**Kick-off: servo motor for a 140 mm machine flange**

Builders of machine tools, gantries and robots want an AC servo motor that drives one axis from our 400 V three-phase drive. We plan 6,000 a year. We make electric motors, with our own castings, laminations and windings. Our press tools give one finished piece a stroke, and coils are drawn into the stator from its ends by machine.

**Duty**
- 12 N m continuous from standstill to 4,000 rpm, in air of 40 °C.
- 43 N m for up to half a second; short runs at up to 5,000 rpm.
- The machine face carries heat away. There is no air or water supply for cooling.
- The shaft end takes 1,000 N across at mid-length, and 300 N pushing inward.

**Interfaces, fixed by the machine**
- Flange 140 mm square, spigot 110 j6, four 11 mm holes on a 165 mm circle, bolted from behind.
- Plain shaft end 24 k6 by 50 mm with an M8 centre thread. The customer clamps a coupling or pinion on it, and a gearbox may splash oil on it.
- Two screened cables arrive from the rear: power, 15 mm across, with four 2.5 mm² cores and a pair; feedback, 9 mm across, with five pairs. The installer wires them on site. Each must stand a pull of 80 N.

**Position**
- The drive needs the absolute shaft angle and the count of turns. The count must survive five years without power in total. The drive offers 8 V for electronics, and accepts analogue or serial signals.

**Room and mass**
- Behind the flange face: 350 mm long, without the cables.
- 160 mm wide, and 110 mm above the shaft axis.
- No more than 17 kg, so that one fitter can lift it into place.

**Environment**
- Dust and water jets: IP65 with the motor closed.
- The customer must be able to wire the motor without opening the feedback side.

---

**What the axis asks**

Continuous power is 12 N m × 419 rad/s = 5.0 kW. The two hard cases are heat at 4,000 rpm, and peak torque with 1,000 N on the shaft end.

**Getting 12 N m into the room**

1. *Direct drive.* A 4 N m motor with a 3:1 reducer would have to turn at 15,000 rpm, which is 1,000 Hz with eight poles. Direct drive needs 333 Hz and has no backlash. The rotor shaft is the output.

2. *A body as wide as the flange.* The stack is 130 mm across and 110 mm long. A slimmer motor with a stack 110 mm across needs (130/110)² = 1.4 times the length for the same torque. That adds 44 mm to a motor already 313 mm long behind the flange face, and breaks the 350 mm limit.

3. *Stator.* It has 24 slots and twelve coils, each of ten turns of seven 0.8 mm wires. That is 3.5 mm² of copper. With 40 turns a phase and 2.5 mWb a pole I estimate 0.82 N m/A cold and 0.74 hot, so 12 N m takes 12/0.74 = 16.2 A. The supply is laid out for 17.5 A, or 5 A/mm². At 5,000 rpm the winding generates about 250 V; the rest of the 400 V is left for its own drop under load.

4. *Rotor.* Thirty-two magnets sit in four rows, each turned 3.75° from the last. The four rows thus divide one slot pitch evenly, which largely cancels cogging. Skewing the stator would do the same, but would shift each slot 13 mm sideways along the stack and hinder drawing in the coils. The cores are four sintered rings: at one piece a stroke, a laminated rotor would need some 314 more strokes a motor. An aramid band 0.4 mm thick holds the magnets. At 5,000 rpm each 19.5 g magnet pulls 0.0195 × 0.041 × 524² = 220 N. Eight in a row stress the band to 8 × 220/(2π × 27.5 × 0.4) = 25 MPa; wound aramid bears over 1,000. The running gap is 0.6 mm.

**Heat without a fan**

5. At 5,000 rpm I estimate 165 W in the iron, 90 W in the copper and 40 W of drag. At 3.5 W/K the case rises 295/3.5 = 84 K, so that speed is for short runs. At 4,000 rpm it rises about 69 K, to 109 °C, with the winding under 135 °C. This sets the seals: FKM for both shield O-rings and for the shaft seal, whose sprung lip faces the gearbox's oil, and bearing grease for 150 °C. A thermistor on the end turns stops the drive at 155 °C.

**One tube, two castings**

6. The housing is an extruded 6063-T6 tube clamped between two A380 die-cast shields. A cast tube 190 mm long, cored from one end with 1° of draft, would be 3.3 mm out a side, all to be bored away. The extrusion leaves 0.8 mm. Its four ribs carry the tie screws, which enter the flange from behind, so the mounting face stays clear. Left square, the cut edges of flange and housing could cut the hands of the fitter who lifts the motor, so they are bevelled by 0.5 mm all round.

7. Four M5 tie screws, tightened to 3.5 N m, hold about 3.5 kN each cold. Friction at the joints then carries 4 × 3,500 × 0.15 × 0.07 = 147 N m, against 43.

8. The rear shield joins the rear bearing seat, the feedback drum and the base of the terminal box in one casting. This saves two sealed joints.

**Shaft and bearings**

9. A 6206 sits in front and a 6204 behind, 175 mm apart. The side load acts 47 mm in front of the first, which carries 1,000 × (175 + 47)/175 = 1,270 N; the second carries 270 N. The front bearing is fixed. An inward push goes through a circlip, the bearing and a clamp plate into the front shield. The rear one floats against a wave washer.

**Angle and turns beside a hot winding**

10. An optical encoder would put its electronics beside the hot shaft. A resolver there is only iron and copper. One board, 42 mm behind it on spacers, holds the motor's data and the turn counter, which also tells the resolver's four cycles in a turn apart. A geared counter would need no cell, but has wheels that wear. I take a lithium cell: 0.9 Ah/14 µA = 64,000 h, or 7.3 years. It reaches about 93 °C at rated load, so it is a 125 °C grade, and a sensor beside it stops the drive at 100 °C.

**Two cables into a low box**

11. A gland for a 15 mm cable is about 30 mm across. It would raise the 21.5 mm outlet and use up nearly all of the 110 mm above the axis. Instead, one plate drives a rubber cone round each cable into a seat in the lid.

12. The cables end in keyed plugs under the lid, on a steel carrier. The phase leads have a service loop, so that their contacts can be clicked in while the carrier is held over the box. The feedback drum stays shut.

**Torque path at 43 N m**

- Winding: 79 A with the iron saturated, an estimate.
- Rotor cores on the shaft: 43/0.017 = 2.5 kN over 11,700 mm² needs 1.8 MPa of grip at a friction of 0.12; the interference is 0.06 mm.
- Shaft, at the 23.4 mm relief behind its end: 20 MPa in bending and 17 MPa in torsion, 36 MPa combined. Even tripled by the notch, that is 108 MPa, against about 250 that C45 endures in rotating bending.
- Stator in the housing: shrunk by 0.22 mm, of which at least 0.09 mm remains hot.

**How the pieces are made**

- Shields, cover, lid and entry plate: die-cast A380 with draft; only registers, seats, mating faces, holes and the flange's edges are machined. The edges of the pockets behind the flange, and the outer edges of rear shield and cover, are brushed after facing. The entry plate needs no machining.
- Housing: extruded, sawn, bored and bevelled from both ends, drilled and painted.
- Laminations: stamped 0.35 mm M270-35A, bonded into one stack.
- Clamp plate and socket carrier: stamped steel.
- Shaft: turned C45, hardened under the seal and ground. Balance rings: turned aluminium.
- Rotor cores: pressed, sintered and bored.
- Resolver guard: moulded PA6-GF30. Entry gasket: moulded NBR. Lead grommet: moulded silicone.
- Slot insulation: die-cut PET laminate. Box gasket: die-cut foam.
- Bought: bearings, seals, magnets, resolver, cell, connectors, screws and pins.

**Assembly**

1. Bond the stack, wind it, fit the thermistor and impregnate.
2. Warm the housing and drop in the stator from the rear, its notch on a pin.
3. Pin the cores together; press them on the shaft between the balance rings. Bond the magnets, wind the band and balance.
4. Press on the rear bearing, then the front shield with its bearing and clamp plate. Add circlip and seal.
5. Guide the rotor in from the front. Fit the rear shield, drawing the leads up into the box, and tighten the tie screws.
6. Fit the resolver, turn its stator to zero and clamp it. Add guard, spacers, sockets, board and cell.
7. Close the cover, lid and entries.

For service, the cell lies behind four cover screws. With tie screws, seal and circlip out, a puller draws the front end off the shaft. To remove the rear shield, the power contacts must first be released with an extraction tool.

**Check against the brief**

- Flange, spigot, holes and shaft end: met as specified.
- 12 N m from standstill to 4,000 rpm at 40 °C: not met at standstill with the present power connector; otherwise to be tested. The temperatures are hand estimates.
- 43 N m for half a second: to be tested. At standstill one phase can carry 79 × √2 = 112 A; the present contacts bear 80 A for a second, and the new ones must bear 112 A for half a second.
- 5,000 rpm: the band suffices by calculation; spin test to follow. The winding's resistive and inductive drop must still be worked out and added to its 250 V.
- Shaft loads: shaft stress is low, and three M4 clamp screws, each with a proof load of 5 kN, share the 300 N push: met; bearing life with hot grease is to be tested.
- Length 313 mm of 350, width 142 mm of 160 over the plate rivets, 98 mm of 110 above the axis: met.
- Mass about 14 kg of 17: met, to be confirmed on the scales.
- Absolute angle and turn count over five years without power: to be tested. The counter's current alone allows 7.3 years, but a hot cell also loses charge by itself: that loss at 93 °C must be had from its maker and deducted. The resolver also needs 7 V at 4 kHz from the drive, which offers only 8 V for electronics; we must ask whether it can supply this, or the board must.
- IP65, oil at the shaft seal and 80 N of cable pull: to be tested.
- Wiring with the feedback side shut: met.
- 6,000 a year: the tooling above is chosen for it, but the machine hours for 6,000 × 314 = 1.9 million lamination strokes, and for winding, are still to be worked out.

Weak spots, of which I accept only the last:
- The power contacts are ordered for 25 A, but the general table for their series may allow only 16 to 19 A. The heat run must measure them. Holding 12 N m at standstill, one phase can carry 16.2 × √2 = 23 A continuously and overheat the socket, so before release plug, socket and contacts must be changed for a series whose table allows 23 A at the temperature in the box, and the carrier's cut-out and the slot in the lead grommet must be sized for it.
- The cell has 7 K in hand before the drive stops, by estimate. This stays open: if the heat run shows over 100 °C, board and cell need longer spacers and a longer drum.
- Nothing locates the clamp plate or thermistor until each is fastened.

The model doesn't have the new connector yet: it still has the present one, with the carrier cut-out and grommet slot sized for it.

design.py (build123d, millimetres) builds the pieces and their assembly, and ends with product, the parts list, where each made piece names the folder of its shop programs. Its other words: bodies: what moves as one, the first standing still; joins: how the copies of a body hold; joints: a tree, each at 0 in the pose drawn; cables: drawn only; order: each copy with the way it comes from, and how far; show: about six seconds of the product at work; stands: false if it is held, hung or bolted down; mounted: what a wall, door or bench holds; in_place: wound, tied or threaded where it sits; yearly: how many are made in a year; spec: the ratings, loads, sizes and flows of such a product; drives: what moves each axis. Part 1 of 3:

FILE: design.py
"""AC servo motor, 140 mm flange, 12 N m, with a multiturn resolver and a terminal box.

Round pieces are drawn along their own z, which points from the shaft end to the rear; their y is up.
A station (a name that ends in _AT or _END) is measured from the flange face.
A section is a list of (radius, z) or (radius, z, corner radius).
"""
import math
from collections import namedtuple
from functools import cache

from build123d import *


Connector = namedtuple("Connector", "y columns pitch below above depth plug")

STOCK = 0.6  # on the faces of a die casting that are machined
BEVEL = 0.5  # on the cut edges of flange and housing, where the fitter's hands hold the motor
PITCH = {3: 0.5, 4: 0.7, 5: 0.8, 8: 1.25}
CLEARANCE = {3: 3.4, 4: 4.5, 5: 5.5}
HEADS = {3: (5.5, 2.4, 2.8), 4: (7, 3.1, 3.9), 5: (8.5, 3.7, 4.5)}  # ISO 14580: across, high, and across the recess T10, T20, T25
SERRATED = {3: (6, 0.45), 4: (7.5, 0.5)}  # captive lock washers, pressed flat: across, thick

# Flange: IEC 60072 holes on 165, spigot 110 j6
FLANGE, FLANGE_R, FLANGE_T, FLANGE_DRAFT = 140, 10, 14, 1.3
AXIS_HEIGHT = FLANGE / 2
BOLT_CIRCLE, BOLT_HOLE = 165, 11
SPIGOT_D, SPIGOT_H = 110, 3.5
RECESS_D, FLOOR_AT, WEB = 100, 6, 4
HUB_D, HUB_AT = 59, 2
RIBS, RIB_W, RIB_AT = 8, 2.6, 3.5
HUB_HOLE_D, HUB_HOLE_R, HUB_HOLE_DEPTH, HUB_HOLE_ANGLES = 4, 33, 5, (120, 240, 350)
FLANGE_RIM, JOINT_RING_D, POCKET_DEPTH, BOLT_BOSS, TIE_BOSS, DOWEL_BOSS = 2.8, 134.6, 9, 19, 12, 7
PAD_D, PAD_R, PAD_ANGLES = 10, 39, (162, 198)  # round pads on the floor of the recess

# Housing
BODY_D, FLAT_W = 140, 48
ROOF_TOP, ROOF_SLOPE, ROOF_R = 70.5, 3.5, 3  # the top falls to both sides of a crease
HOUSING_END = 204
HOUSING_L = HOUSING_END - FLANGE_T
TIE_X, TIE_Y, TIE_RIB = 58, 40.5, 7  # centre and radius of the round ribs on the sides
RIDGE_X, RIDGE_Y, RIDGE_R = 43.5, 61.5, 1.5  # corner of the ridges on top and underneath
# The tie screws enter the flange by 2 d and are tightened to 3.5 N m: 3.5 kN cold and 7.1 kN at 80 K, against 11.8 kN of proof load,
# 18 kN that strip the thread, and 130 MPa under the washer.
TIE_M, TIE_L, TIE_WASHER, TIE_CHANNEL, TIE_SINK, TIE_SINK_D = 5, 205, (10, 1), 6, 1, 10.6
BORE_D, RAW_BORE_D = 130, 128.4
REGISTER_D, REGISTER_BORE, REGISTER_L = BORE_D - 0.07, 123.4, 7
CORD, GROOVE_W, GROOVE_DEPTH, GROOVE_FROM = 2, 2.65, 1.55, 1.8  # the greased O-rings are stretched 2 % and squeezed 20 %
RAMP, RAMP_L = 0.7, 1.9  # a lead-in of 20 degrees, which opens 0.6 wider than its O-ring stands
DOWEL_D, DOWEL_L, DOWEL_XY = 3, 8, (40, -57.5)  # clocks each shield, where its hole is reamed 0.02 under

# Rear shield, measured from its joint face, and cover
PLATE_T, DRUM_D, DRUM_L, DRUM_DRAFT = 5, 105, 99, 0.5
BOSS_W, BOSS_H, BOSS_R, BOSS_BLEND = 70.5, 94, 4.5, 2.5  # over the four bosses of the cover screws
COVER_T, COVER_M, COVER_SCREW_XY = 3, 3, (31.4, 43.1)
COVER_BORE_D, COVER_SPIGOT_L = 100, 7
COVER_REGISTER_D = COVER_BORE_D - 0.1
PRY_W, PRY_DEPTH, PRY_R, PRY_ANGLES = 8, 1.5, 50.8, (112, 292)  # notches outside the seal, where a screwdriver lifts the cover
WALL_FROM = 0.5  # front of the wall between winding and feedback
CRESCENT_R, CRESCENT_W, CRESCENT_ARC = 41, 7.5, 54  # way of the winding's leads
GROMMET_SLOT, GROMMET_LIP = 4.5, 1.5  # the leads pass with their contacts crimped on
EARTH_R, EARTH_ANGLE = 38.5, 0  # the earth post is faced with the other posts and kept bare
DRUM_END = HOUSING_END + DRUM_L

# Terminal box
BOX_W, BOX_L, BOX_AT, NECK_TOP, BOX_WALL = 56, 77, 257.5, 64, 4.5
STEP = 0.2  # between neighbouring faces of the box that are cast or cut apart
BOX_TOP = FLANGE / 2 + STEP
BOX_SCREW_X, BOX_SCREW_Y = 23.5, 33.5
BOX_CORNER = 6.3  # of the opening, at each screw
GASKET_T, GASKET_GAP = 1.5, 1  # closed-cell EPDM foam; stops at the screws set the gap
LID_FLANGE, LID_H, LID_WALL, HOOD_W, HOOD_DRAFT, HOOD_EDGE, HOOD_ROOT = 10, 27, 2.5, 51, 2.5, 2.4, 0.6
OUTLET_W, OUTLET_H, OUTLET_R, OUTLET_T = BOX_W - STEP, 21.5, 4, 6
OUTLET_FROM = BOX_L / 2 + STEP
OUTLET_TO = OUTLET_FROM + OUTLET_T
THROAT_W = 33.6  # inside the lid, between its rear screws
ENTRY_T, ENTRY_M, ENTRY_SCREW_X = 5, 3, 24
ENTRY_STOP_D, COLLAR_H, COLLAR_WALL = 6.4, 3.5, 2.1
# Each cable passes a rubber cone, which the entry plate drives into a seat of the lid: it seals, and grips the jacket with over 100 N.
ENTRIES = {"Power": (15, 6.5), "Feedback": (9, -10.5)}  # diameter and place of the screened cables 4G2.5 + 1 pair and 5 pairs
CONE_WALL, CONE_ANGLE, CONE_L, SEAT_L, CABLE_PLAY = 1.8, 9, 5, 9, 0.4
CONE_SQUEEZE, CABLE_SQUEEZE = 0.15, 0.2  # a side, in the seat and on the cable
OUTLET_MID = LID_H - OUTLET_H / 2

# Rating plate and labels
PLATE_L, PLATE_H, PLATE_SHEET, PLATE_AT, RIVET_SPAN, RIVET_D, RIVET_L = 76, 42, 0.8, 57, 71, 2, 4
FILM, LABEL_R, RIVET_HOLE = 0.2, 1.5, 2.3
TOP_LABEL, TOP_LABEL_AT, FLANGE_LABEL, FLANGE_LABEL_AT = (45, 31), 118, (36, 12), 7

# Stator
# At 5000 rpm (333 Hz, 1.5 T) the stack of M270-35A loses about 165 W. With 90 W in the copper and 40 W of drag, the case
# of a flanged motor (3.5 W/K) rises 84 K; at the rated 4000 rpm it rises 69 K, and the winding stays under 135 C in air of 40 C.
SLOTS, SHEETS, SHEET = 24, 314, 0.35
STATOR_SHRINK = 0.22  # the housing outgrows the stack by 0.13 at most
NOTCH_W, NOTCH_DEPTH, NOTCH_R = 3.2, 1.3, 0.3  # behind the lowest tooth: it lines up the sheets, and runs on a pin of the housing
STATOR_PIN_L, STATOR_PIN_AT = 6, 150
STATOR_D, STATOR_BORE, YOKE, TOOTH, TOOTH_TIP, SLOT_MOUTH = BORE_D + STATOR_SHRINK, 88, 7.5, 5.8, 1.2, 2.5
STACK_AT, STACK_L = 52, SHEETS * SHEET
STACK_END, STACK_MID = STACK_AT + STACK_L, STACK_AT + STACK_L / 2
SLOT_STEP = 360 / SLOTS
LINER, WEDGE, WEDGE_DEPTH, CUFF, SEPARATOR = 0.25, 0.35, 6, 2, 0.5
TAPE_T, TAPE_W = 0.55, 19  # three layers
COIL_SPAN, HEAD_ARC = 3 * SLOT_STEP, 53
SHORT_HEAD, SHORT_HEAD_R = (5, 14), 60.3  # section and radius of the outer tier of end turns
LONG_HEAD, LONG_HEAD_R = (10.6, 7), 51.8  # the same of the inner tier
SHORT_TOP = STACK_L / 2 + CUFF + 0.5 + SHORT_HEAD[1]
LONG_TOP = SHORT_TOP + SEPARATOR + LONG_HEAD[1]
SLOT_FROM = STATOR_BORE / 2 + TOOTH_TIP
SLOT_SLOPE = math.radians(SLOT_STEP / 2)
SLOT_CENTRE = (BORE_D / 2 - YOKE + TOOTH / 2) / (1 + math.sin(SLOT_SLOPE))  # of its round bottom
SLOT_R = SLOT_CENTRE * math.sin(SLOT_SLOPE) - TOOTH / 2
WEDGE_R = (SLOT_FROM * math.sin(SLOT_SLOPE) - TOOTH / 2 - LINER) / (1 - math.sin(SLOT_SLOPE))  # it touches both tooth tips' line and the liner
WEDGE_TO = SLOT_FROM + WEDGE_DEPTH
CROWN_R, CROWN_FROM, CROWN_GAP, CROWN_SEAM = SHORT_HEAD_R - SHORT_HEAD[0] / 2, STACK_L / 2 + 0.5, 29, 2  # gap and seam in degrees

# Rotor
POLES, ROWS = 8, 4
CORE_D, CORE_BORE, CORE_YOKE, CORE_HUB_D, SPOKE = 79, 34, 9.5, 48, 5  # half a pole's flux makes 1.2 T in the yoke
CORE_PIN_D, CORE_PIN_L, CORE_PIN_R = 4, 16, 33.5
ROW_L, ROW_SKEW = STACK_L / ROWS, SLOT_STEP / ROWS
MAGNET_T, MAGNET_ARC, BAND_T, BAND_LAP = 3.5, 38, 0.4, 3
ROTOR_D = CORE_D + 2 * MAGNET_T
RING_WEB, RING_L, RING_RIM = 6, 10, 6
RING_BORE = CORE_BORE - 0.03  # aluminium loses 0.04 of its grip on the hot shaft

# Shaft: end 24 k6 x 50 with a centre hole DIN 332 D M8
END_D, END_L = 24, 50
CENTRE_M, CENTRE_THREAD, CENTRE_DEPTH, CENTRE_SINK, CENTRE_MOUTH = 8, 19, 25, 12.2, (8.4, 6)
K6, SHRINK = 0.01, 0.06  # oversize of a bearing seat and of the rotor seat
RELIEF_W, RELIEF_DEPTH = 1.5, 0.3
SEAL_D, SEAL_W, SEAL_AT = 52, 7, 2.3  # DIN 3760, 30 x 52 x 7
FRONT_BEARING, FRONT_BEARING_AT = (30, 62, 16), 14  # 6206
REAR_BEARING, REAR_BEARING_AT = (20, 47, 14), 190  # 6204
SHOULDER_D, NECK_D = 39, 26
TRACK_D = FRONT_BEARING[0] - 0.1  # under the seal, 30 h11, so that the bearing passes it untouched
CIRCLIP_T, CIRCLIP_GROOVE_D, CIRCLIP_GROOVE_W = 1.5, 28.6, 1.6  # DIN 471, 30 x 1.5
CIRCLIP_AT = FRONT_BEARING_AT - CIRCLIP_T
CLAMP_D, CLAMP_BORE, CLAMP_T, CLAMP_R, CLAMP_ANGLES = 87, 54, 3, 37, (90, 210, 330)
WAVE_H, WAVE_PRESS, SHIM = 2.2, 0.25, 0.5  # the washer as fitted, and how far it gives on each side
NIP = 0.25  # a clamped ring stands this far out of its seat, more than its width and the seat's depth can stray

# Feedback
RESOLVER_D, RESOLVER_BORE, RESOLVER_ROTOR_D, RESOLVER_L, RESOLVER_AT = 52.4, 12.7, 32, 22, 210  # size 21
RESOLVER_END = RESOLVER_AT + RESOLVER_L
TAIL_M, TAIL_PITCH, TAIL_END = 12, 1, 241
KEY_W, KEY_L, KEY_AT, KEY_DEPTH, KEY_HUB_DEPTH = 2, 10, 220, 1.2, 1  # DIN 6885 A
POST_R, RESOLVER_ANGLES, SPACER_ANGLES = 31, (90, 210, 330), (30, 150, 270)
POST_END, CLAMP_WASHER, NUT_WASHER = RESOLVER_END - NIP, (12, 1), (18, 13, 1.1)
GUARD_WALL, GUARD_FOOT, GUARD_H = 1.8, 0.7, 13.5
SPACER_AT, SPACER_L, SPACER_THREAD, SPACER_BORE, SPACER_RELIEF = POST_END + GUARD_FOOT + GUARD_WALL, 40, 6, 8, 1.5 * PITCH[3]
BOARD_D, BOARD_FLAT, BOARD_T, BOARD_HOLE = 80, 27, 1.6, 3.2
BOARD_AT = SPACER_AT + SPACER_L
BOARD_END = BOARD_AT + BOARD_T
HEADERS = {10: (-7, 21), 6: (13, 10), 2: (25, -6)}  # JST PH, by their number of ways
HEADER_PITCH, PLUG_TOP, PLUG_GRIP = 2, 8, 0.08
CELL_D, CELL_L, CELL_Y = 14.5, 25.4, -18.5  # IEC 1/2 AA
CLIP_D, CLIP_T = 14.2, 1.2

# Sockets under the lid
CARRIER_TOP, CARRIER_T, CARRIER_SCREW_Y = 61.5, 1.5, 29
# two rows of contacts: place along the box, columns, pitch, length below and above the carrier, depth of the pockets, height of the plug
POWER = Connector(-10, 3, 6.35, 20.4, 7, 12, 15.4)  # Universal MATE-N-LOK, 6 ways
FEEDBACK = Connector(14, 5, 3, 11, 5.9, 6.2, 7.8)  # Micro-Fit 3.0, 10 ways
CONTACT_PIN, CONTACT_BARREL, CONTACT_COLLAR, CONTACT_TAIL, CONTACT_WEB = 2.1, 3.2, 4, 10, 2
PIN_L, EARTH_PIN_L = 7, 9.5  # earth makes first and breaks last
EAR, BARB, SOCKET_PLAY = 1.7, 0.7, 0.1  # how far a socket's ears stand out, and their barbs and the plugs' latches catch

UP = (Align.CENTER, Align.CENTER, Align.MIN)
DOWN = (Align.CENTER, Align.CENTER, Align.MAX)


def polar(radius, angle):
    return radius * math.cos(math.radians(angle)), radius * math.sin(math.radians(angle))


def corners(x, y):
    return [(x, y), (-x, y), (-x, -y), (x, -y)]


def slope(length, angle):
    return length * math.tan(math.radians(angle))


def mirrored(half):
    """An outline from its right half."""
    return half + [(-p[0], *p[1:]) for p in reversed(half)]


def outline(points):
    """A sketch through (x, y) or (x, y, corner radius)."""
    area = sum(a[0] * b[1] - a[1] * b[0] for a, b in zip(points, points[1:] + points[:1]))
    with BuildSketch() as sketch:
        Polygon(*[p[:2] for p in (points if area > 0 else points[::-1])], align=None)
        for x, y, radius in (p for p in points if len(p) == 3):
            fillet(sketch.vertices().sort_by_distance((x, y, 0))[0], radius)
    return sketch.sketch


def section(points):
    return Plane.XZ * outline(points)


def inset(points, by):
    """An anticlockwise outline with all its sides moved inward."""
    moved = []
    for before, (x, y, radius), after in zip(points[-1:] + points, points, points[1:] + points):
        a, b = Vector(x - before[0], y - before[1]).normalized(), Vector(after[0] - x, after[1] - y).normalized()
        shift = Vector(-a.Y - b.Y, a.X + b.X) * (by / (1 + a.dot(b)))
        moved.append((x + shift.X, y + shift.Y, radius - math.copysign(by, a.cross(b).Z)))
    return moved


def drilled(d, depth, tap=False, flat=False):
    """Section of a blind hole that starts at z = 0 and runs down; a thread is drawn plain, with its tap drill beyond."""
    core = d - PITCH[d] if tap else d
    floor = depth + 2 * PITCH[d] if tap else depth
    steps = [(d / 2, -depth), (core / 2, -depth)] if tap else []
    return [(0, 0), (d / 2, 0), *steps, (core / 2, -floor), (0, -floor - (0 if flat else slope(core / 2, 31)))]


@cache
def blind_hole(d, depth, tap=False, flat=False):
    with BuildPart() as hole:
        revolve(section(drilled(d, depth, tap, flat)), Axis.Z)
    return hole.part


@cache
def core_pin(d, depth):
    """A tapered hole in a die casting, from z = 0 down; most are the lead of a drill."""
    with BuildPart() as pin:
        revolve(section([(0, 0), (d / 2, 0), (d / 2 - slope(depth, 3), -depth), (0, -depth)]), Axis.Z)
    return pin.part


def register(d, root, way):
    """The outside of a register from its shoulder to its end, with the O-ring's groove and a lead-in."""
    r, groove = d / 2, root + way * GROOVE_FROM
    return [(r, root), (r, groove), (r - GROOVE_DEPTH, groove), (r - GROOVE_DEPTH, groove + way * GROOVE_W), (r, groove + way * GROOVE_W),
            (r, root + way * (REGISTER_L - 1.2)), (r - 0.6, root + way * REGISTER_L)]


BOLT_HOLES = [polar(BOLT_CIRCLE / 2, 45 + 90 * k) for k in range(4)]
TIE_HOLES = corners(TIE_X, TIE_Y)
CLAMP_HOLES = [polar(CLAMP_R, a) for a in CLAMP_ANGLES]
RESOLVER_POSTS = [polar(POST_R, a) for a in RESOLVER_ANGLES]
SPACER_POSTS = [polar(POST_R, a) for a in SPACER_ANGLES]
EARTH_POST = polar(EARTH_R, EARTH_ANGLE)
COVER_HOLES = corners(*COVER_SCREW_XY)
BOX_HOLES = corners(BOX_SCREW_X, BOX_SCREW_Y)
TIE_TAP, CLAMP_TAP, COVER_TAP, BOX_TAP, RESOLVER_TAP, SPACER_TAP, CARRIER_TAP = 11.2, 11, 9.5, 11, 12.5, 8, 7.5  # depths of the threads
DOWEL_DEPTH, RIVET_DEPTH = 4.8, 3.4

# ---------------------------------------------------------------- front shield

CLAMP_AT = FRONT_BEARING_AT + FRONT_BEARING[2]
BOSS_END = CLAMP_AT - NIP
LIP_R, LIP_AT = 24.5, 11.5  # narrowest place of the cored bore
FLANGE_FACE = [(0.71 * FLANGE, 0), (SPIGOT_D / 2, 0), (SPIGOT_D / 2, 0.5 - SPIGOT_H), (SPIGOT_D / 2 - 0.5, -SPIGOT_H), (RECESS_D / 2 - 1, -SPIGOT_H)]
SEAL_SEAT = [(HUB_D / 2 + 1, HUB_AT), (SEAL_D / 2 + 0.3, HUB_AT), (SEAL_D / 2, HUB_AT + 0.8), (SEAL_D / 2, SEAL_AT + SEAL_W), (LIP_R - 0.5, SEAL_AT + SEAL_W)]
FRONT_REGISTER = [(0.71 * FLANGE, FLANGE_T), *register(REGISTER_D, FLANGE_T, 1), (59, FLANGE_T + REGISTER_L)]
FRONT_SEAT = [(CLAMP_R + 6, BOSS_END), (FRONT_BEARING[1] / 2 + 0.5, BOSS_END), (FRONT_BEARING[1] / 2, BOSS_END - 0.9),
              (FRONT_BEARING[1] / 2, FRONT_BEARING_AT), (LIP_R - 0.5, FRONT_BEARING_AT)]


def beyond(path, z):
    """The section of all that lies between a machined contour and the level z."""
    return section([*path, (path[-1][0], z), (path[0][0], z)])


def flange_pockets():
    """Behind the corners, between rim, joint ring and bosses."""
    with BuildSketch() as pockets:
        Rectangle(FLANGE - 2 * FLANGE_RIM, FLANGE - 2 * FLANGE_RIM)
        Circle(BOLT_CIRCLE / 2 + 6, mode=Mode.INTERSECT)
        Circle(JOINT_RING_D / 2, mode=Mode.SUBTRACT)
        for places, boss in ((BOLT_HOLES, BOLT_BOSS), (TIE_HOLES, TIE_BOSS)):
            with Locations(*places):
                Circle(boss / 2, mode=Mode.SUBTRACT)
        with PolarLocations(FLANGE / 2, 4, 45):
            Rectangle(20, FLANGE_RIM, mode=Mode.SUBTRACT)
        fillet(vertices(), 0.9)
    return pockets.sketch


@cache
def front_shield_casting():
    seat, back, ring = FRONT_BEARING[1] / 2, FLOOR_AT + WEB, REGISTER_D / 2 + STOCK
    boss_end, ring_end, lip = BOSS_END + STOCK, FLANGE_T + REGISTER_L + STOCK, SEAL_AT + SEAL_W - STOCK
    middle = [(SEAL_D / 2 - 0.5, HUB_AT - STOCK), (SEAL_D / 2 - 0.95, lip), (LIP_R + 0.2, lip), (LIP_R, LIP_AT), (LIP_R + 0.2, FRONT_BEARING_AT + STOCK),
              (seat - 1.1, FRONT_BEARING_AT + STOCK), (seat - 0.4, boss_end), (seat + 4.5, boss_end), (seat + 5.3, back, 2), (53, back, 2.5), (53.8, 4.5, 1.5),
              (REGISTER_BORE / 2 - 0.6, 4.5, 1.5), (REGISTER_BORE / 2, ring_end), (ring, ring_end), (ring + 0.25, FLANGE_T + STOCK), (ring + 0.25, -STOCK),
              (SPIGOT_D / 2 + STOCK + 0.2, -STOCK), (SPIGOT_D / 2 + STOCK, -SPIGOT_H - STOCK), (RECESS_D / 2, -SPIGOT_H - STOCK),
              (RECESS_D / 2 - 0.55, FLOOR_AT, 1), (HUB_D / 2 + 0.3, FLOOR_AT, 0.8), (HUB_D / 2, HUB_AT - STOCK)]
    with BuildPart() as shield:
        with BuildSketch(Plane.XY.offset(-STOCK)):
            RectangleRounded(FLANGE, FLANGE, FLANGE_R)
        extrude(amount=FLANGE_T + 2 * STOCK, taper=FLANGE_DRAFT)
        Cylinder(63, 3 * FLANGE_T, mode=Mode.SUBTRACT)
        revolve(section(middle), Axis.Z)
        with BuildSketch(Plane.XY.offset(RIB_AT)):  # ribs in the recess
            with PolarLocations((HUB_D + RECESS_D) / 4, RIBS):
                Rectangle((RECESS_D - HUB_D) / 2 + 2, RIB_W)
        extrude(amount=FLOOR_AT - RIB_AT + 1, taper=-6)
        with Locations(*[(*polar(PAD_R, a), FLOOR_AT - 0.3) for a in PAD_ANGLES]):
            Cone(PAD_D / 2 - 0.2, PAD_D / 2, 0.6, align=UP)
        with BuildSketch(Plane.XY.offset(boss_end)):  # lugs of the clamp screws
            with PolarLocations(CLAMP_R + 0.7, 3, 90):
                SlotOverall(8.8, 8.4)
        extrude(amount=back - 1 - boss_end, taper=-1.5)
        with BuildPart(mode=Mode.PRIVATE) as rib:  # ribs behind the web
            with BuildSketch(Plane.XY.offset(FLANGE_T + 3)):
                with Locations((48.5, 0)):
                    Rectangle(27, 2.6)
            extrude(amount=1 - FLANGE_T, taper=-2)
            Cylinder(51, back - 1, align=UP, mode=Mode.SUBTRACT)
        with PolarLocations(0, 6, 30):
            add(rib.part)
        extrude(Plane.XY.offset(FLANGE_T + STOCK) * flange_pockets(), amount=-POCKET_DEPTH, taper=3, mode=Mode.SUBTRACT)
        with Locations((*DOWEL_XY, FLANGE_T + STOCK)):
            Cone(DOWEL_BOSS / 2 + 0.5, DOWEL_BOSS / 2, POCKET_DEPTH + 1, align=DOWN)
        with Locations(*[(x, y, FLANGE_T + STOCK) for x, y in TIE_HOLES]):
            add(core_pin(3.8, TIE_TAP - 1), mode=Mode.SUBTRACT)
        with Locations(*[(x, y, boss_end) for x, y in CLAMP_HOLES]):
            add(core_pin(2.9, 8), mode=Mode.SUBTRACT)
        with Locations(*[(*polar(LIP_R + 1, a), FRONT_BEARING_AT + STOCK) for a in CLAMP_ANGLES]):  # the seat's floor is thinned at each lug
            add(core_pin(8.4, 2.8), mode=Mode.SUBTRACT)
        with Locations(*[(x, y, -STOCK) for x, y in BOLT_HOLES]):  # cored, then drilled
            Cone(BOLT_HOLE / 2 - 1, BOLT_HOLE / 2 - 0.3, FLANGE_T + 2 * STOCK, align=UP, mode=Mode.SUBTRACT)
    return shield.part


@cache
def flange_bevel(station):
    """What the bevel takes off all round a machined face of the flange, drawn with the face on z = 0 and the metal below."""
    inset = slope(station + STOCK, FLANGE_DRAFT) - BEVEL
    with BuildPart() as frame:
        Box(FLANGE + 10, FLANGE + 10, 2 * BEVEL, align=DOWN)
        with BuildSketch(Plane.XY.offset(-2 * BEVEL)):
            RectangleRounded(FLANGE - 2 * inset, FLANGE - 2 * inset, FLANGE_R - inset)
        extrude(amount=2 * BEVEL, taper=45, mode=Mode.SUBTRACT)
    return frame.part


def make_front_shield():
    with BuildPart() as shield:
        add(front_shield_casting())
        for path, z in ((FLANGE_FACE, -10), (SEAL_SEAT, -10), (FRONT_REGISTER, 40), (FRONT_SEAT, 40)):
            revolve(beyond(path, z), Axis.Z, mode=Mode.SUBTRACT)
        for station, turn in ((0, 180), (FLANGE_T, 0)):
            with Locations(Location((0, 0, station), (turn, 0, 0))):
                add(flange_bevel(station), mode=Mode.SUBTRACT)
        with Locations(*BOLT_HOLES):
            Hole(BOLT_HOLE / 2)
        with Locations(*[(x, y, FLANGE_T) for x, y in TIE_HOLES]):
            add(blind_hole(TIE_M, TIE_TAP, True, flat=True), mode=Mode.SUBTRACT)
        with Locations(*[(x, y, BOSS_END) for x, y in CLAMP_HOLES]):
            add(blind_hole(4, CLAMP_TAP, True), mode=Mode.SUBTRACT)
        with Locations((*DOWEL_XY, FLANGE_T)):
            add(blind_hole(DOWEL_D, DOWEL_DEPTH), mode=Mode.SUBTRACT)
        with Locations(*[Location((*polar(HUB_HOLE_R, a), FLOOR_AT - 1), (180, 0, 0)) for a in HUB_HOLE_ANGLES]):
            add(blind_hole(HUB_HOLE_D, HUB_HOLE_DEPTH + 1), mode=Mode.SUBTRACT)
    return shield.part


# ---------------------------------------------------------------- housing

@cache
def housing_outline():
    """A round body with three flats and a shallow roof; each corner is a groove between a round screw rib and a ridge."""
    flat = [(40, -FLAT_W / 2 - 6), (FLANGE / 2, -FLAT_W / 2, 1), (FLANGE / 2, FLAT_W / 2, 1), (40, FLAT_W / 2 + 6)]
    roof = mirrored([(FLAT_W / 2 + 6, 40), (FLAT_W / 2, ROOF_TOP - slope(FLAT_W / 2, ROOF_SLOPE), 1)])
    roof.insert(2, (0, ROOF_TOP, ROOF_R))
    top, lean = TIE_Y + TIE_RIB, 20
    rib = [(40, top), (TIE_X + TIE_RIB / math.tan(math.radians(45 - lean / 2)), top, TIE_RIB)]
    rib += [(rib[1][0] - slope(21, lean), top - 21), (40, top - 21)]
    ridge = [(25, 45), (RIDGE_X + slope(RIDGE_Y - 45, lean), 45), (RIDGE_X, RIDGE_Y, RIDGE_R), (25, RIDGE_Y + 2)]
    with BuildSketch() as profile:
        Circle(BODY_D / 2 - 0.1)
        with PolarLocations(0, 3, 180, 270):
            add(outline(flat))
        add(outline(roof))
        for sx, sy in corners(1, 1):
            for shape in (rib, ridge):
                add(outline([(sx * p[0], sy * p[1], *p[2:]) for p in shape]))
        fillet(profile.vertices().filter_by(lambda v: abs(math.hypot(v.X, v.Y) - BODY_D / 2 + 0.1) < 0.001), 1.2)
    return profile.sketch


@cache
def housing_section():
    with BuildSketch() as profile:
        add(housing_outline())
        Circle(RAW_BORE_D / 2, mode=Mode.SUBTRACT)
        with Locations(*TIE_HOLES):
            Circle(TIE_CHANNEL / 2, mode=Mode.SUBTRACT)
    return profile.sketch


FRONT_BORE = [(BORE_D / 2 + RAMP, 0), (BORE_D / 2, RAMP_L), (BORE_D / 2, REGISTER_L + 0.5), (RAW_BORE_D / 2 - 0.5, REGISTER_L + 0.5)]
REAR_BORE = [(BORE_D / 2 + RAMP, HOUSING_L), (BORE_D / 2, HOUSING_L - RAMP_L), (BORE_D / 2, STACK_AT - FLANGE_T), (RAW_BORE_D / 2 - 0.5, STACK_AT - FLANGE_T)]
RIVETS_AT = [PLATE_AT + side * RIVET_SPAN / 2 for side in (-1, 1)]
HOUSING_DOWEL_D = DOWEL_D + 0.3  # the dowel is tight in the shield; the register centres, so it has play here


def make_housing():
    with BuildPart() as housing:
        extrude(housing_section(), amount=HOUSING_L)
        for end in (0, -1):
            chamfer(housing.faces().sort_by(Axis.Z)[end].outer_wire().edges(), BEVEL)
        revolve(beyond(FRONT_BORE, -1), Axis.Z, mode=Mode.SUBTRACT)
        revolve(beyond(REAR_BORE, HOUSING_L + 1), Axis.Z, mode=Mode.SUBTRACT)
        with Locations(Location((*DOWEL_XY, 0), (180, 0, 0)), Location((*DOWEL_XY, HOUSING_L))):
            add(blind_hole(HOUSING_DOWEL_D, DOWEL_DEPTH), mode=Mode.SUBTRACT)
        with Locations(*[Location((-FLANGE / 2, 0, z - FLANGE_T), (0, -90, 0)) for z in RIVETS_AT]):
            add(blind_hole(RIVET_D, RIVET_DEPTH), mode=Mode.SUBTRACT)
        with Locations(Location((0, -FLANGE / 2, STATOR_PIN_AT - FLANGE_T), (-90, 0, 0))):  # for the pin that clocks the stator
            Cylinder(DOWEL_D / 2, STATOR_PIN_L, align=UP, mode=Mode.SUBTRACT)
    return housing.part


# ---------------------------------------------------------------- rear shield and cover

BOX_MID = BOX_AT - HOUSING_END
POST_L, RESOLVER_FLOOR = POST_END - HOUSING_END, RESOLVER_AT - HOUSING_END
SEAT_MOUTH = REAR_BEARING_AT - HOUSING_END - 1
SEAT_FLOOR = REAR_BEARING_AT + REAR_BEARING[2] + WAVE_H + SHIM - HOUSING_END
EYE_R, EYE_AT = 18, 4.3  # narrowest place of the cored bore
CARRIER_SEAT = CARRIER_TOP - CARRIER_T
REAR_REGISTER = [(0.6 * FLANGE, 0), *register(REGISTER_D, 0, -1), (59, -REGISTER_L)]
REAR_SEAT = [(29.5, SEAT_MOUTH), (REAR_BEARING[1] / 2 + 0.5, SEAT_MOUTH), (REAR_BEARING[1] / 2 + 0.01, SEAT_MOUTH + 0.9),
             (REAR_BEARING[1] / 2 + 0.01, SEAT_FLOOR), (EYE_R - 0.5, SEAT_FLOOR)]
COVER_SEAT = [(60, DRUM_L), (COVER_BORE_D / 2 + RAMP, DRUM_L), (COVER_BORE_D / 2, DRUM_L - RAMP_L), (COVER_BORE_D / 2, DRUM_L - COVER_SPIGOT_L - 1),
              (COVER_BORE_D / 2 - 1.5, DRUM_L - COVER_SPIGOT_L - 2.5)]
RESOLVER_SEAT = [(EARTH_R + 5, POST_L), (RESOLVER_D / 2 + 0.5, POST_L), (RESOLVER_D / 2 + 0.01, POST_L - 0.9), (RESOLVER_D / 2 + 0.01, RESOLVER_FLOOR), (EYE_R - 0.5, RESOLVER_FLOOR)]
DRUM_ROOM = [(0, PLATE_T), (COVER_BORE_D / 2 - 1.4, PLATE_T, 1), (COVER_BORE_D / 2 - 0.3, DRUM_L + STOCK), (0, DRUM_L + STOCK)]


def box_plane(height):
    """Level with the box's base: x across, y from the middle of the box to the front."""
    return Plane(origin=(0, height, BOX_MID), x_dir=(1, 0, 0), z_dir=(0, 1, 0))


def box_opening_points(less=0.0):
    x, y = BOX_W / 2 - BOX_WALL - less, BOX_L / 2 - BOX_WALL - less
    return mirrored([(x - BOX_CORNER, -y, 3), (x, BOX_CORNER - y, 3), (x, y - BOX_CORNER, 3), (x - BOX_CORNER, y, 3)])


@cache
def box_pocket():
    with BuildPart() as pocket:
        extrude(box_plane(BOX_TOP + STOCK) * outline(box_opening_points()), amount=-40, taper=1.7)
    return pocket.part


def drum_outline(more=0.0):
    """With the four bosses of the cover screws blended in."""
    with BuildSketch() as drum:
        Circle(DRUM_D / 2 + more)
        RectangleRounded(BOSS_W + 2 * more, BOSS_H + 2 * more, BOSS_R + more)
        fillet([v for v in drum.vertices() if abs(math.hypot(v.X, v.Y) - DRUM_D / 2 - more) < 0.001 and abs(v.Y) > 1], BOSS_BLEND - more)
    return drum.sketch


@cache
def drum_room():
    with BuildPart() as room:
        revolve(section(DRUM_ROOM), Axis.Z)
    return room.part


def arc_slot(width, z):
    with BuildSketch(Plane.XY.offset(z)) as slot:
        SlotArc(Edge.make_circle(CRESCENT_R, start_angle=90 - CRESCENT_ARC / 2, end_angle=90 + CRESCENT_ARC / 2), width)
    return slot.sketch


@cache
def crescent():
    with BuildPart() as way:
        extrude(arc_slot(CRESCENT_W, PLATE_T), amount=WALL_FROM - PLATE_T, taper=4)
    return way.part


def make_lead_grommet():
    """Lines the crescent, between a flange behind the wall and a bead in front."""
    with BuildPart() as grommet:
        add(crescent())
        extrude(arc_slot(CRESCENT_W + 2, PLATE_T), amount=GROMMET_LIP)
        extrude(arc_slot(CRESCENT_W + 0.6, WALL_FROM), amount=-GROMMET_LIP, taper=20)
        extrude(arc_slot(GROMMET_SLOT, -PLATE_T), amount=3 * PLATE_T, mode=Mode.SUBTRACT)
    return grommet.part


@cache
def neck_pocket():
    """Hollows the neck of the box from the front."""
    with BuildPart() as pocket:
        extrude(Plane.XY.offset(-2) * outline(mirrored([(11, 52.4, 10), (25, 45.8, 1.5), (25, 55.6, 1.5), (8.5, 60.6, 10)])), amount=BOX_MID - BOX_L / 2 + 3, taper=2.5)
    return pocket.part


@cache
def rear_shield_casting():
    seat, ring, end, top = REAR_BEARING[1] / 2, REGISTER_D / 2 + STOCK, DRUM_L + STOCK, BOX_TOP + STOCK
    front, post = BOX_MID - BOX_L / 2, POST_L + STOCK
    with BuildPart() as shield:
        extrude(Plane.XY.offset(PLATE_T) * housing_outline(), amount=-PLATE_T - STOCK, taper=2)
        extrude(Plane.XY.offset(end) * drum_outline(), amount=PLATE_T - 1 - end, taper=-DRUM_DRAFT)
        base = mirrored([(BOX_W / 2 - 0.7, -BOX_L / 2, 3), (BOX_W / 2 + 0.1, BOX_MID - PLATE_T + 1)])
        with BuildPart(mode=Mode.PRIVATE) as box:  # base of the terminal box, with a neck to the plate
            extrude(box_plane(top) * outline(base), amount=40 - top, taper=-1.3)
            notch = [(NECK_TOP, PLATE_T + 0.5), (NECK_TOP, front - 0.4), (top + 1, front), (top + 1, 0), (ROOF_TOP - 3, 0), (ROOF_TOP - 3, PLATE_T)]
            extrude(Plane.YZ * outline(notch), amount=BOX_W, both=True, mode=Mode.SUBTRACT)
            with Locations((FLAT_W / 2 + 5, NECK_TOP + 5, 0), (-FLAT_W / 2 - 5, NECK_TOP + 5, 0)):
                Box(10, 10, 2 * PLATE_T + 2, mode=Mode.SUBTRACT)
        add(box.part)
        add(box_pocket(), mode=Mode.SUBTRACT)
        with Locations(box_plane(top)):
            with Locations(*BOX_HOLES):
                add(core_pin(3.1, 8.5), mode=Mode.SUBTRACT)
        with BuildSketch(box_plane(CARRIER_SEAT)):  # seats of the socket carrier
            with Locations((0, CARRIER_SCREW_Y + 1.5), (0, -CARRIER_SCREW_Y - 1.5)):
                SlotOverall(10.6, 7.6, rotation=90)
        extrude(amount=42 - CARRIER_SEAT, taper=-1.5)
        add(drum_room(), mode=Mode.SUBTRACT)
        # inside: register, bearing boss, resolver seat and posts
        revolve(section([(0, -5), (BORE_D / 2 - 2, -5), (BORE_D / 2 - 2, WALL_FROM), (0, WALL_FROM)]), Axis.Z, mode=Mode.SUBTRACT)
        revolve(section([(ring + 0.25, 1), (ring + 0.25, -STOCK), (ring, -REGISTER_L - STOCK), (REGISTER_BORE / 2, -REGISTER_L - STOCK), (REGISTER_BORE / 2 - 0.45, WALL_FROM, 1.5), (seat + 5.1, WALL_FROM, 1.5),
                         (seat + 4.4, SEAT_MOUTH - STOCK), (0, SEAT_MOUTH - STOCK), (0, 1)]), Axis.Z)
        revolve(section([(0, 1), (0, post), (RESOLVER_D / 2 + 3.2, post), (RESOLVER_D / 2 + 4, PLATE_T, 1.5), (33, PLATE_T), (33, 1)]), Axis.Z)
        with Locations(*[(x, y, PLATE_T - 1) for x, y in RESOLVER_POSTS + SPACER_POSTS]):
            Cone(4.65, 4.15, post - PLATE_T + 1, align=UP)
        with Locations((*EARTH_POST, PLATE_T - 1)):
            Cone(4.9, 4.3, post - PLATE_T + 1, align=UP)
        revolve(section([(0, SEAT_MOUTH - STOCK), (seat - 0.4, SEAT_MOUTH - STOCK), (seat - 1.1, SEAT_FLOOR - STOCK), (EYE_R + 0.2, SEAT_FLOOR - STOCK), (EYE_R, EYE_AT),
                         (EYE_R + 0.2, RESOLVER_FLOOR + STOCK), (RESOLVER_D / 2 - 1.2, RESOLVER_FLOOR + STOCK), (RESOLVER_D / 2 - 0.4, post), (0, post)]), Axis.Z, mode=Mode.SUBTRACT)
        with BuildSketch(Plane.XY.offset(-4.5)):
            with Locations(*[Location(polar(44.5, a), a) for a in (30, 150, 210, 270, 330)]):
                Rectangle(36, 2.6)
        extrude(amount=5.5, taper=-3)
        add(crescent(), mode=Mode.SUBTRACT)
        add(neck_pocket(), mode=Mode.SUBTRACT)
        with Locations(*[(x, y, PLATE_T - TIE_SINK) for x, y in TIE_HOLES]):
            Cone(TIE_SINK_D / 2 - 0.1, TIE_SINK_D / 2 + 0.1, TIE_SINK, align=UP, mode=Mode.SUBTRACT)
    return shield.part


def make_rear_shield():
    with BuildPart() as shield:
        add(rear_shield_casting())
        for path, z in ((REAR_REGISTER, -20), (REAR_SEAT, -20), (COVER_SEAT, DRUM_L + 5), (RESOLVER_SEAT, POST_L + 2)):
            revolve(beyond(path, z), Axis.Z, mode=Mode.SUBTRACT)
        with Locations(box_plane(BOX_TOP)):
            Box(BOX_W + 4, BOX_L + 4, 2, align=UP, mode=Mode.SUBTRACT)
            with Locations(*BOX_HOLES):
                add(blind_hole(4, BOX_TAP, True), mode=Mode.SUBTRACT)
        with Locations(box_plane(CARRIER_SEAT)):
            with Locations((0, CARRIER_SCREW_Y), (0, -CARRIER_SCREW_Y)):
                add(blind_hole(3, CARRIER_TAP, True), mode=Mode.SUBTRACT)
        with Locations(*TIE_HOLES):
            Cylinder(CLEARANCE[TIE_M] / 2, PLATE_T, align=UP, mode=Mode.SUBTRACT)
        with Locations(Location((*DOWEL_XY, 0))):
            Cylinder(DOWEL_D / 2, PLATE_T + 1, align=UP, mode=Mode.SUBTRACT)
        with Locations(*[(x, y, DRUM_L) for x, y in COVER_HOLES]):
            add(blind_hole(COVER_M, COVER_TAP, True), mode=Mode.SUBTRACT)
        with Locations(*[(x, y, POST_L) for x, y in (*RESOLVER_POSTS, EARTH_POST)]):
            add(blind_hole(4, RESOLVER_TAP, True), mode=Mode.SUBTRACT)
        with Locations(*[(x, y, POST_L) for x, y in SPACER_POSTS]):
            add(blind_hole(3, SPACER_TAP, True), mode=Mode.SUBTRACT)
    return shield.part


COVER_REGISTER = [(60, 0), *register(COVER_REGISTER_D, 0, -1), (COVER_BORE_D / 2 - 5, -COVER_SPIGOT_L)]
COVER_STOCK = 2 * STOCK  # on the joint face, where the gate lies


@cache
def pry_notches():
    with BuildPart() as notches:
        with BuildSketch(Plane.XY.offset(-COVER_STOCK)):
            with Locations(*[Location(polar(PRY_R + 3, a), a) for a in PRY_ANGLES]):
                RectangleRounded(6, PRY_W + 0.4, 0.8)
        extrude(amount=COVER_STOCK + PRY_DEPTH, taper=4)
    return notches.part


@cache
def cover_casting():
    ring, inner, end = COVER_BORE_D / 2 + STOCK, COVER_BORE_D / 2 - 4, -COVER_SPIGOT_L - STOCK
    with BuildPart() as cover:
        extrude(Plane.XY.offset(-COVER_STOCK) * drum_outline(0.2), amount=COVER_T + COVER_STOCK, taper=3)
        Cylinder(inner + 1, 2, align=DOWN, mode=Mode.SUBTRACT)
        revolve(section([(inner - 3, 1), (inner - 3, 0), (inner, 0, 1.5), (inner + 0.5, end), (ring - 0.2, end), (ring + 0.1, -COVER_STOCK), (ring + 0.1, 1)]), Axis.Z)
        with Locations(*[(x, y, -COVER_STOCK) for x, y in COVER_HOLES]):
            Cone(CLEARANCE[COVER_M] / 2 - 0.1, CLEARANCE[COVER_M] / 2 + 0.15, COVER_T + COVER_STOCK, align=UP, mode=Mode.SUBTRACT)
        add(pry_notches(), mode=Mode.SUBTRACT)
    return cover.part


def make_feedback_cover():
    with BuildPart() as cover:
        add(cover_casting())
        revolve(beyond(COVER_REGISTER, -10), Axis.Z, mode=Mode.SUBTRACT)
    return cover.part


# ---------------------------------------------------------------- terminal box: z up, y to the rear

LID_STOP = [(2.5, -1.9), (4.1, -1.9), (4.1, 4.6, 2.8), (-1.9, 4.6), (-1.9, 2.5), (2.5, 2.5, 2.4)]  # from its screw


@cache
def lid_room():
    x, y = HOOD_W / 2 - LID_WALL, BOX_L / 2
    plan = mirrored([(13, 4.7 - y, 3), (x + 0.3, 15 - y, 3), (x + 0.3, 24.8, 3), (THROAT_W / 2, 29.2, 3), (THROAT_W / 2, y - 3.2, 2.2)])
    with BuildPart() as room:
        loft([outline(plan), Plane.XY.offset(LID_H - LID_WALL) * outline(inset(plan, slope(LID_H - LID_WALL, 2)))], ruled=True)
        fillet(room.faces().sort_by(Axis.Z)[-1].edges(), 0.9)
    return room.part


@cache
def cable_seats():
    """A conical seat for each cable, which runs on into the lid's room."""
    with BuildPart() as seats:
        for d, x in ENTRIES.values():
            mouth, throat = d / 2 + CONE_WALL, d / 2 + CONE_WALL - slope(SEAT_L, CONE_ANGLE)
            wall = [(x, OUTLET_TO), (x + mouth, OUTLET_TO), (x + throat, OUTLET_TO - SEAT_L), (x + (d + CABLE_PLAY) / 2, OUTLET_TO - SEAT_L - 3), (x, OUTLET_TO - SEAT_L - 3)]
            revolve(Plane.XY.offset(OUTLET_MID) * outline(wall), Axis((x, 0, OUTLET_MID), (0, 1, 0)))
    return seats.part


@cache
def lid_casting():
    x, y, side = HOOD_W / 2, BOX_L / 2, OUTLET_W / 2
    hood = mirrored([(13.8, 2.6 - y, 4.5), (x, 14.3 - y, 4.5), (x, 26, 4), (BOX_SCREW_X - 4.6, 30.4, 3), (BOX_SCREW_X - 4.6, OUTLET_FROM, 3.6), (side, OUTLET_FROM, 3.4), (side, OUTLET_TO + 8, 4)])
    chin = LID_H - OUTLET_H
    with BuildPart() as lid:
        loft([Plane.XY.offset(LID_FLANGE) * outline(hood), Plane.XY.offset(LID_H) * outline(inset(hood, slope(LID_H - LID_FLANGE, HOOD_DRAFT)))], ruled=True)
        fillet(lid.faces().sort_by(Axis.Z)[-1].edges(), HOOD_EDGE)
        with BuildPart(mode=Mode.PRIVATE) as lower:  # the outlet block below the parting
            with BuildSketch(Plane.XY.offset(LID_FLANGE)):
                with Locations((0, OUTLET_FROM + 2)):
                    RectangleRounded(OUTLET_W, 24, 3.4)
            extrude(amount=chin - LID_FLANGE, taper=4)
            fillet(lower.faces().sort_by(Axis.Z)[0].edges(), HOOD_EDGE)
        add(lower.part)
        split(bisect_by=Plane.XZ.offset(-OUTLET_TO), keep=Keep.TOP)
        with BuildSketch(Plane.XY.offset(LID_FLANGE)):
            RectangleRounded(BOX_W, BOX_L, 3)
        extrude(amount=-LID_FLANGE, taper=1.5)
        level = lid.edges().filter_by(Plane.XY).filter_by_position(Axis.Z, LID_FLANGE - 0.01, LID_FLANGE + 0.01)
        fillet([e for e in level if abs(e.center().X) < side - 0.6 and e.center().Y > 1 - y], HOOD_ROOT)
        with BuildSketch():  # stops round the screws
            for sx, sy in corners(1, 1):
                add(outline([(sx * (BOX_SCREW_X + p[0]), sy * (BOX_SCREW_Y + p[1]), *p[2:]) for p in LID_STOP]))
        extrude(amount=GASKET_GAP, dir=(0, 0, -1))
        add(lid_room(), mode=Mode.SUBTRACT)
        add(cable_seats(), mode=Mode.SUBTRACT)
        with Locations(*[(x, y, LID_FLANGE) for x, y in BOX_HOLES]):
            add(core_pin(4.1, LID_FLANGE), mode=Mode.SUBTRACT)
    return lid.part


def make_box_lid():
    with BuildPart() as lid:
        add(lid_casting())
        with Locations(*BOX_HOLES):
            Cylinder(CLEARANCE[4] / 2, LID_FLANGE, align=UP, mode=Mode.SUBTRACT)
        with Locations(*[Location((side * ENTRY_SCREW_X, OUTLET_TO, OUTLET_MID), (90, 0, 0)) for side in (-1, 1)]):
            Cylinder(ENTRY_M / 2, OUTLET_T + 1.5, align=UP, mode=Mode.SUBTRACT)
    return lid.part


ENTRY_HOLES = [(-ENTRY_SCREW_X, 0), (ENTRY_SCREW_X, 0)]


def make_entry_plate():
    """Drives both rubber cones home; the collars stiffen it and guide the cables."""
    (_, large_x), (small, small_x) = ENTRIES.values()
    high = ENTRY_T + COLLAR_H
    with BuildPart() as plate:
        with BuildSketch():
            RectangleRounded(OUTLET_W, OUTLET_H, OUTLET_R)
        extrude(amount=ENTRY_T, taper=2.5)
        fillet(plate.faces().sort_by(Axis.Z)[-1].edges(), 0.8)
        for d, x in ENTRIES.values():
            with Locations((x, 0, ENTRY_T)):
                Cone(d / 2 + COLLAR_WALL, d / 2 + COLLAR_WALL - slope(COLLAR_H, 6), COLLAR_H, align=UP)
        with BuildSketch(Plane.XY.offset(ENTRY_T)):  # the web between the collars
            with Locations(((large_x + small_x) / 2, 0)):
                Rectangle(large_x - small_x, small)
        extrude(amount=COLLAR_H, taper=6)
        for d, x in ENTRIES.values():
            with Locations((x, 0)):
                Cone((d + CABLE_PLAY) / 2 + slope(high, 3.5), (d + CABLE_PLAY) / 2, high, align=UP, mode=Mode.SUBTRACT)
        with Locations(*[(x, y, -GASKET_GAP) for x, y in ENTRY_HOLES]):
            Cylinder(ENTRY_STOP_D / 2, GASKET_GAP, align=UP)
            Cone(CLEARANCE[ENTRY_M] / 2 + 0.3, CLEARANCE[ENTRY_M] / 2 - 0.05, GASKET_GAP + ENTRY_T, align=UP, mode=Mode.SUBTRACT)
    return plate.part


def gasket_corner(side):
    """The gasket passes inside each screw."""
    x, y, r = BOX_W / 2 - 0.3, side * BOX_L / 2, 2.2
    floor = side * (BOX_SCREW_Y - r)
    return [(BOX_SCREW_X - r, y), (BOX_SCREW_X - r, floor, 2.1), (x, floor)][::-side]


BOX_GASKET = mirrored(gasket_corner(-1) + gasket_corner(1))
STOP_ROOM = ENTRY_STOP_D / 2 + 0.1
ENTRY_GASKET = mirrored([(OUTLET_W / 2, -OUTLET_H / 2, OUTLET_R), (OUTLET_W / 2, -STOP_ROOM), (ENTRY_SCREW_X - STOP_ROOM, -STOP_ROOM, STOP_ROOM - 0.1),
                         (ENTRY_SCREW_X - STOP_ROOM, STOP_ROOM, STOP_ROOM - 0.1), (OUTLET_W / 2, STOP_ROOM), (OUTLET_W / 2, OUTLET_H / 2, OUTLET_R)])


def make_box_gasket():
    with BuildPart() as gasket:
        with BuildSketch():
            add(outline(BOX_GASKET))
            add(outline(box_opening_points(0.3)), mode=Mode.SUBTRACT)
        extrude(amount=GASKET_T)
    return gasket.part


def make_entry_gasket():
    """Two cones on a web that fills the seam under the entry plate."""
    with BuildPart() as gasket:
        extrude(outline(ENTRY_GASKET), amount=GASKET_GAP)
        for d, x in ENTRIES.values():
            root = d / 2 + CONE_WALL + CONE_SQUEEZE
            with Locations((x, 0)):
                Cone(root - slope(CONE_L, CONE_ANGLE), root, CONE_L, align=DOWN)
                Hole(d / 2 - CABLE_SQUEEZE)
    return gasket.part


def socket_size(kind):
    return kind.columns * kind.pitch + 1.3, 2 * kind.pitch + 1.3


def socket_pins(kind):
    """The front row from left to right, then the rear row."""
    return [(kind.pitch * (k - (kind.columns - 1) / 2), kind.pitch * side / 2) for side in (-1, 1) for k in range(kind.columns)]


def socket_window(kind):
    """The cut-out in the carrier: width, length and corner radius."""
    width, length = socket_size(kind)
    return width + 2 * (EAR + SOCKET_PLAY), length + 2 * SOCKET_PLAY, 0.8

CARRIER_OUTLINE, CARRIER_HOLES = box_opening_points(0.7), [(0, -CARRIER_SCREW_Y), (0, CARRIER_SCREW_Y)]


def make_socket_carrier():
    """The panel into which the power and the feedback socket snap."""
    with BuildPart() as carrier:
        with BuildSketch():
            add(outline(CARRIER_OUTLINE))
            for kind in (POWER, FEEDBACK):
                with Locations((0, kind.y)):
                    RectangleRounded(*socket_window(kind), mode=Mode.SUBTRACT)
            with Locations(*CARRIER_HOLES):
                Circle(CLEARANCE[3] / 2, mode=Mode.SUBTRACT)
        extrude(amount=-CARRIER_T)
    return carrier.part


def make_rating_plate():
    with BuildPart() as plate:
        with BuildSketch():
            RectangleRounded(PLATE_L, PLATE_H, LABEL_R)
            with GridLocations(RIVET_SPAN, 0, 2, 1):
                Circle(RIVET_HOLE / 2, mode=Mode.SUBTRACT)
        extrude(amount=PLATE_SHEET)
    return plate.part


def make_top_label():
    """It follows the roof of the housing, whose crease lies on z = 0."""
    half = TOP_LABEL[0] / 2
    with BuildPart() as film:
        with BuildSketch(Plane.XZ):
            for rise, mode in ((FILM, Mode.ADD), (0, Mode.SUBTRACT)):
                eaves = rise - slope(half + 1, ROOF_SLOPE)
                add(outline([(half + 1, -3), (half + 1, eaves), (0, rise, ROOF_R + rise), (-half - 1, eaves), (-half - 1, -3)]), mode=mode)
        extrude(amount=TOP_LABEL[1], both=True)
        with BuildSketch():
            RectangleRounded(*TOP_LABEL, LABEL_R)
        extrude(amount=3, both=True, mode=Mode.INTERSECT)
    return film.part


def make_flange_label():
    with BuildPart() as film:
        with BuildSketch():
            RectangleRounded(*FLANGE_LABEL, LABEL_R)
        extrude(amount=FILM)
    return film.part


# ---------------------------------------------------------------- stator

def slot_half_width(x, inset=0.0):
    return x * math.tan(SLOT_SLOPE) - (TOOTH / 2 + inset) / math.cos(SLOT_SLOPE)


def slot_shape(inset, start):
    """A slot on +x between parallel teeth, with a round bottom."""
    r = SLOT_R - inset
    x, y = SLOT_CENTRE - r * math.sin(SLOT_SLOPE), r * math.cos(SLOT_SLOPE)
    with BuildSketch() as slot:
        with BuildLine():
            Polyline((x, y), (start, slot_half_width(start, inset)), (start, -slot_half_width(start, inset)), (x, -y))
            ThreePointArc((x, -y), (SLOT_CENTRE + r, 0), (x, y))
        make_face()
    return slot.sketch


def cap_shape(inset, end):
    """What a slot wedge encloses: a round nose at the slot's mouth, and two flanks along the liner."""
    r, centre = WEDGE_R - inset, SLOT_FROM + WEDGE_R
    x, y, half = centre - r * math.sin(SLOT_SLOPE), r * math.cos(SLOT_SLOPE), slot_half_width(end, LINER + inset)
    with BuildSketch() as cap:
        with BuildLine():
            Polyline((x, -y), (end, -half), (end, half), (x, y))
            ThreePointArc((x, y), (centre - r, 0), (x, -y))
        make_face()
    return cap.sketch


def make_lamination():
    with BuildPart() as lamination:
        with BuildSketch():
            Circle(STATOR_D / 2)
            Circle(STATOR_BORE / 2, mode=Mode.SUBTRACT)
            with PolarLocations(0, SLOTS, SLOT_STEP / 2):
                add(slot_shape(0, SLOT_FROM), mode=Mode.SUBTRACT)
            with PolarLocations(SLOT_FROM - 1, SLOTS, SLOT_STEP / 2):
                Rectangle(3, SLOT_MOUTH, mode=Mode.SUBTRACT)
            with Locations((0, -BORE_D / 2)):
                RectangleRounded(NOTCH_W, 2 * NOTCH_DEPTH, NOTCH_R, mode=Mode.SUBTRACT)
        extrude(amount=SHEET)
    return lamination.part


def make_slot_liner():
    with BuildPart() as liner:
        with BuildSketch():
            add(slot_shape(0, SLOT_FROM))
            add(slot_shape(LINER, SLOT_FROM - 1), mode=Mode.SUBTRACT)
        extrude(amount=STACK_L / 2 + CUFF, both=True)
    return liner.part


def make_slot_wedge():
    """A U-shaped cap that laps inside the liner: the way from the wires to the iron is 6 long."""
    with BuildPart() as wedge:
        with BuildSketch():
            add(cap_shape(0, WEDGE_TO))
            add(cap_shape(WEDGE, WEDGE_TO + 1), mode=Mode.SUBTRACT)
        extrude(amount=STACK_L / 2 + CUFF, both=True)
    return wedge.part


def coil(head, radius, top):
    """Ten turns of seven 0.8 mm wires: two sides in the slots, and an end turn at each end."""
    with BuildPart() as turns:
        with BuildSketch():
            with Locations(Rot(0, 0, COIL_SPAN / 2), Rot(0, 0, -COIL_SPAN / 2)):
                add(slot_shape(LINER, WEDGE_TO))
                add(cap_shape(WEDGE, WEDGE_TO + 1))
        extrude(amount=top if radius > SLOT_CENTRE else top - head[1] / 2, both=True)
        with BuildSketch(Plane.XZ.rotated((0, 0, -HEAD_ARC / 2))):
            with GridLocations(0, 2 * top - head[1], 1, 2):
                with Locations((radius, 0)):
                    RectangleRounded(*head, 2)
        revolve(axis=Axis.Z, revolution_arc=HEAD_ARC)
        if radius > SLOT_CENTRE:  # the knees, where the wires bend outward over the yoke
            for side in (-1, 1):
                with BuildSketch(Plane.YZ.rotated((0, 0, side * COIL_SPAN / 2)).offset(SLOT_CENTRE)):
                    with GridLocations(0, 2 * top - head[1], 1, 2):
                        RectangleRounded(7, head[1] - 1, 2)
                extrude(amount=radius - SLOT_CENTRE)
    return turns.part


def make_short_coil():
    return coil(SHORT_HEAD, SHORT_HEAD_R, SHORT_TOP)


def make_long_coil():
    return coil(LONG_HEAD, LONG_HEAD_R, LONG_TOP)


SEPARATOR_SHAPE = [(-5.5, -10.5, 1), (5.5, -14, 1), (5.5, 14, 1), (-5.5, 10.5, 1)]


def make_phase_separator():
    with BuildPart() as separator:
        extrude(outline(SEPARATOR_SHAPE), amount=SEPARATOR)
    return separator.part


def make_phase_crown():
    """A band between the two tiers of end turns; its six fingers reach down between the short coils' heads and the long coils' legs, over the liners' cuffs."""
    with BuildPart() as crown:
        with BuildSketch(Plane.XZ.rotated((0, 0, 30 + CROWN_SEAM / 2))):
            with Locations((CROWN_R, CROWN_FROM)):
                Rectangle(LINER, LONG_TOP - CROWN_FROM, align=(Align.MAX, Align.MIN))
        revolve(axis=Axis.Z, revolution_arc=360 - CROWN_SEAM)
        with BuildSketch():  # gaps for the short coils' knees and the separators over them
            with PolarLocations(0, 6, 30):
                add(outline([(0, 0), polar(BORE_D, -CROWN_GAP / 2), polar(BORE_D, CROWN_GAP / 2)]))
            Circle(STATOR_BORE / 2, mode=Mode.SUBTRACT)
        extrude(amount=SHORT_TOP + SEPARATOR, mode=Mode.SUBTRACT)
    return crown.part


def make_end_turn_tape():
    """Keeps the outer tier of end turns off the housing."""
    inner = 2 * SHORT_HEAD_R + SHORT_HEAD[0]
    return sleeve(inner + 2 * TAPE_T, inner, TAPE_W)


def make_thermistor():
    with BuildPart() as sensor:
        Box(5, 9, 2.4, align=UP)
        fillet(sensor.edges().filter_by(Axis.Z), 1.5)
    return sensor.part


# ---------------------------------------------------------------- rotor

SEAT_FROM, SEAT_TO = STACK_AT - RING_WEB, STACK_END + RING_WEB + 1.5
TAIL_RELIEF = RESOLVER_END - 3
# the ground seats: diameter, and the stations of the shoulder and of the free end
SHAFT_SEATS = [(END_D + K6, 0, -END_L), (FRONT_BEARING[0] + K6, CLAMP_AT, FRONT_BEARING_AT), (CORE_BORE + SHRINK, SEAT_FROM, SEAT_TO),
               (REAR_BEARING[0] + K6, REAR_BEARING_AT, RESOLVER_AT), (RESOLVER_BORE - K6, RESOLVER_AT, TAIL_RELIEF)]
SEAL_TRACK = (TRACK_D, CIRCLIP_AT, 0)
KEY_FLOOR = (RESOLVER_BORE - K6) / 2 - KEY_DEPTH


def shaft_seat(d, shoulder, end, stock, relief):
    """From the shoulder to the free end: a relief for the grinding wheel, the seat, a lead-in."""
    r, way = d / 2, math.copysign(1, end - shoulder)
    low = round(r - RELIEF_DEPTH, 1)
    root = [(low, shoulder), (low, shoulder + way * RELIEF_W), (r + stock, shoulder + way * RELIEF_W)] if relief else [(r + stock, shoulder)]
    return root + [(r + stock, end - way * 1.2 * (1 + stock / 0.6)), (r - 0.6, end)]
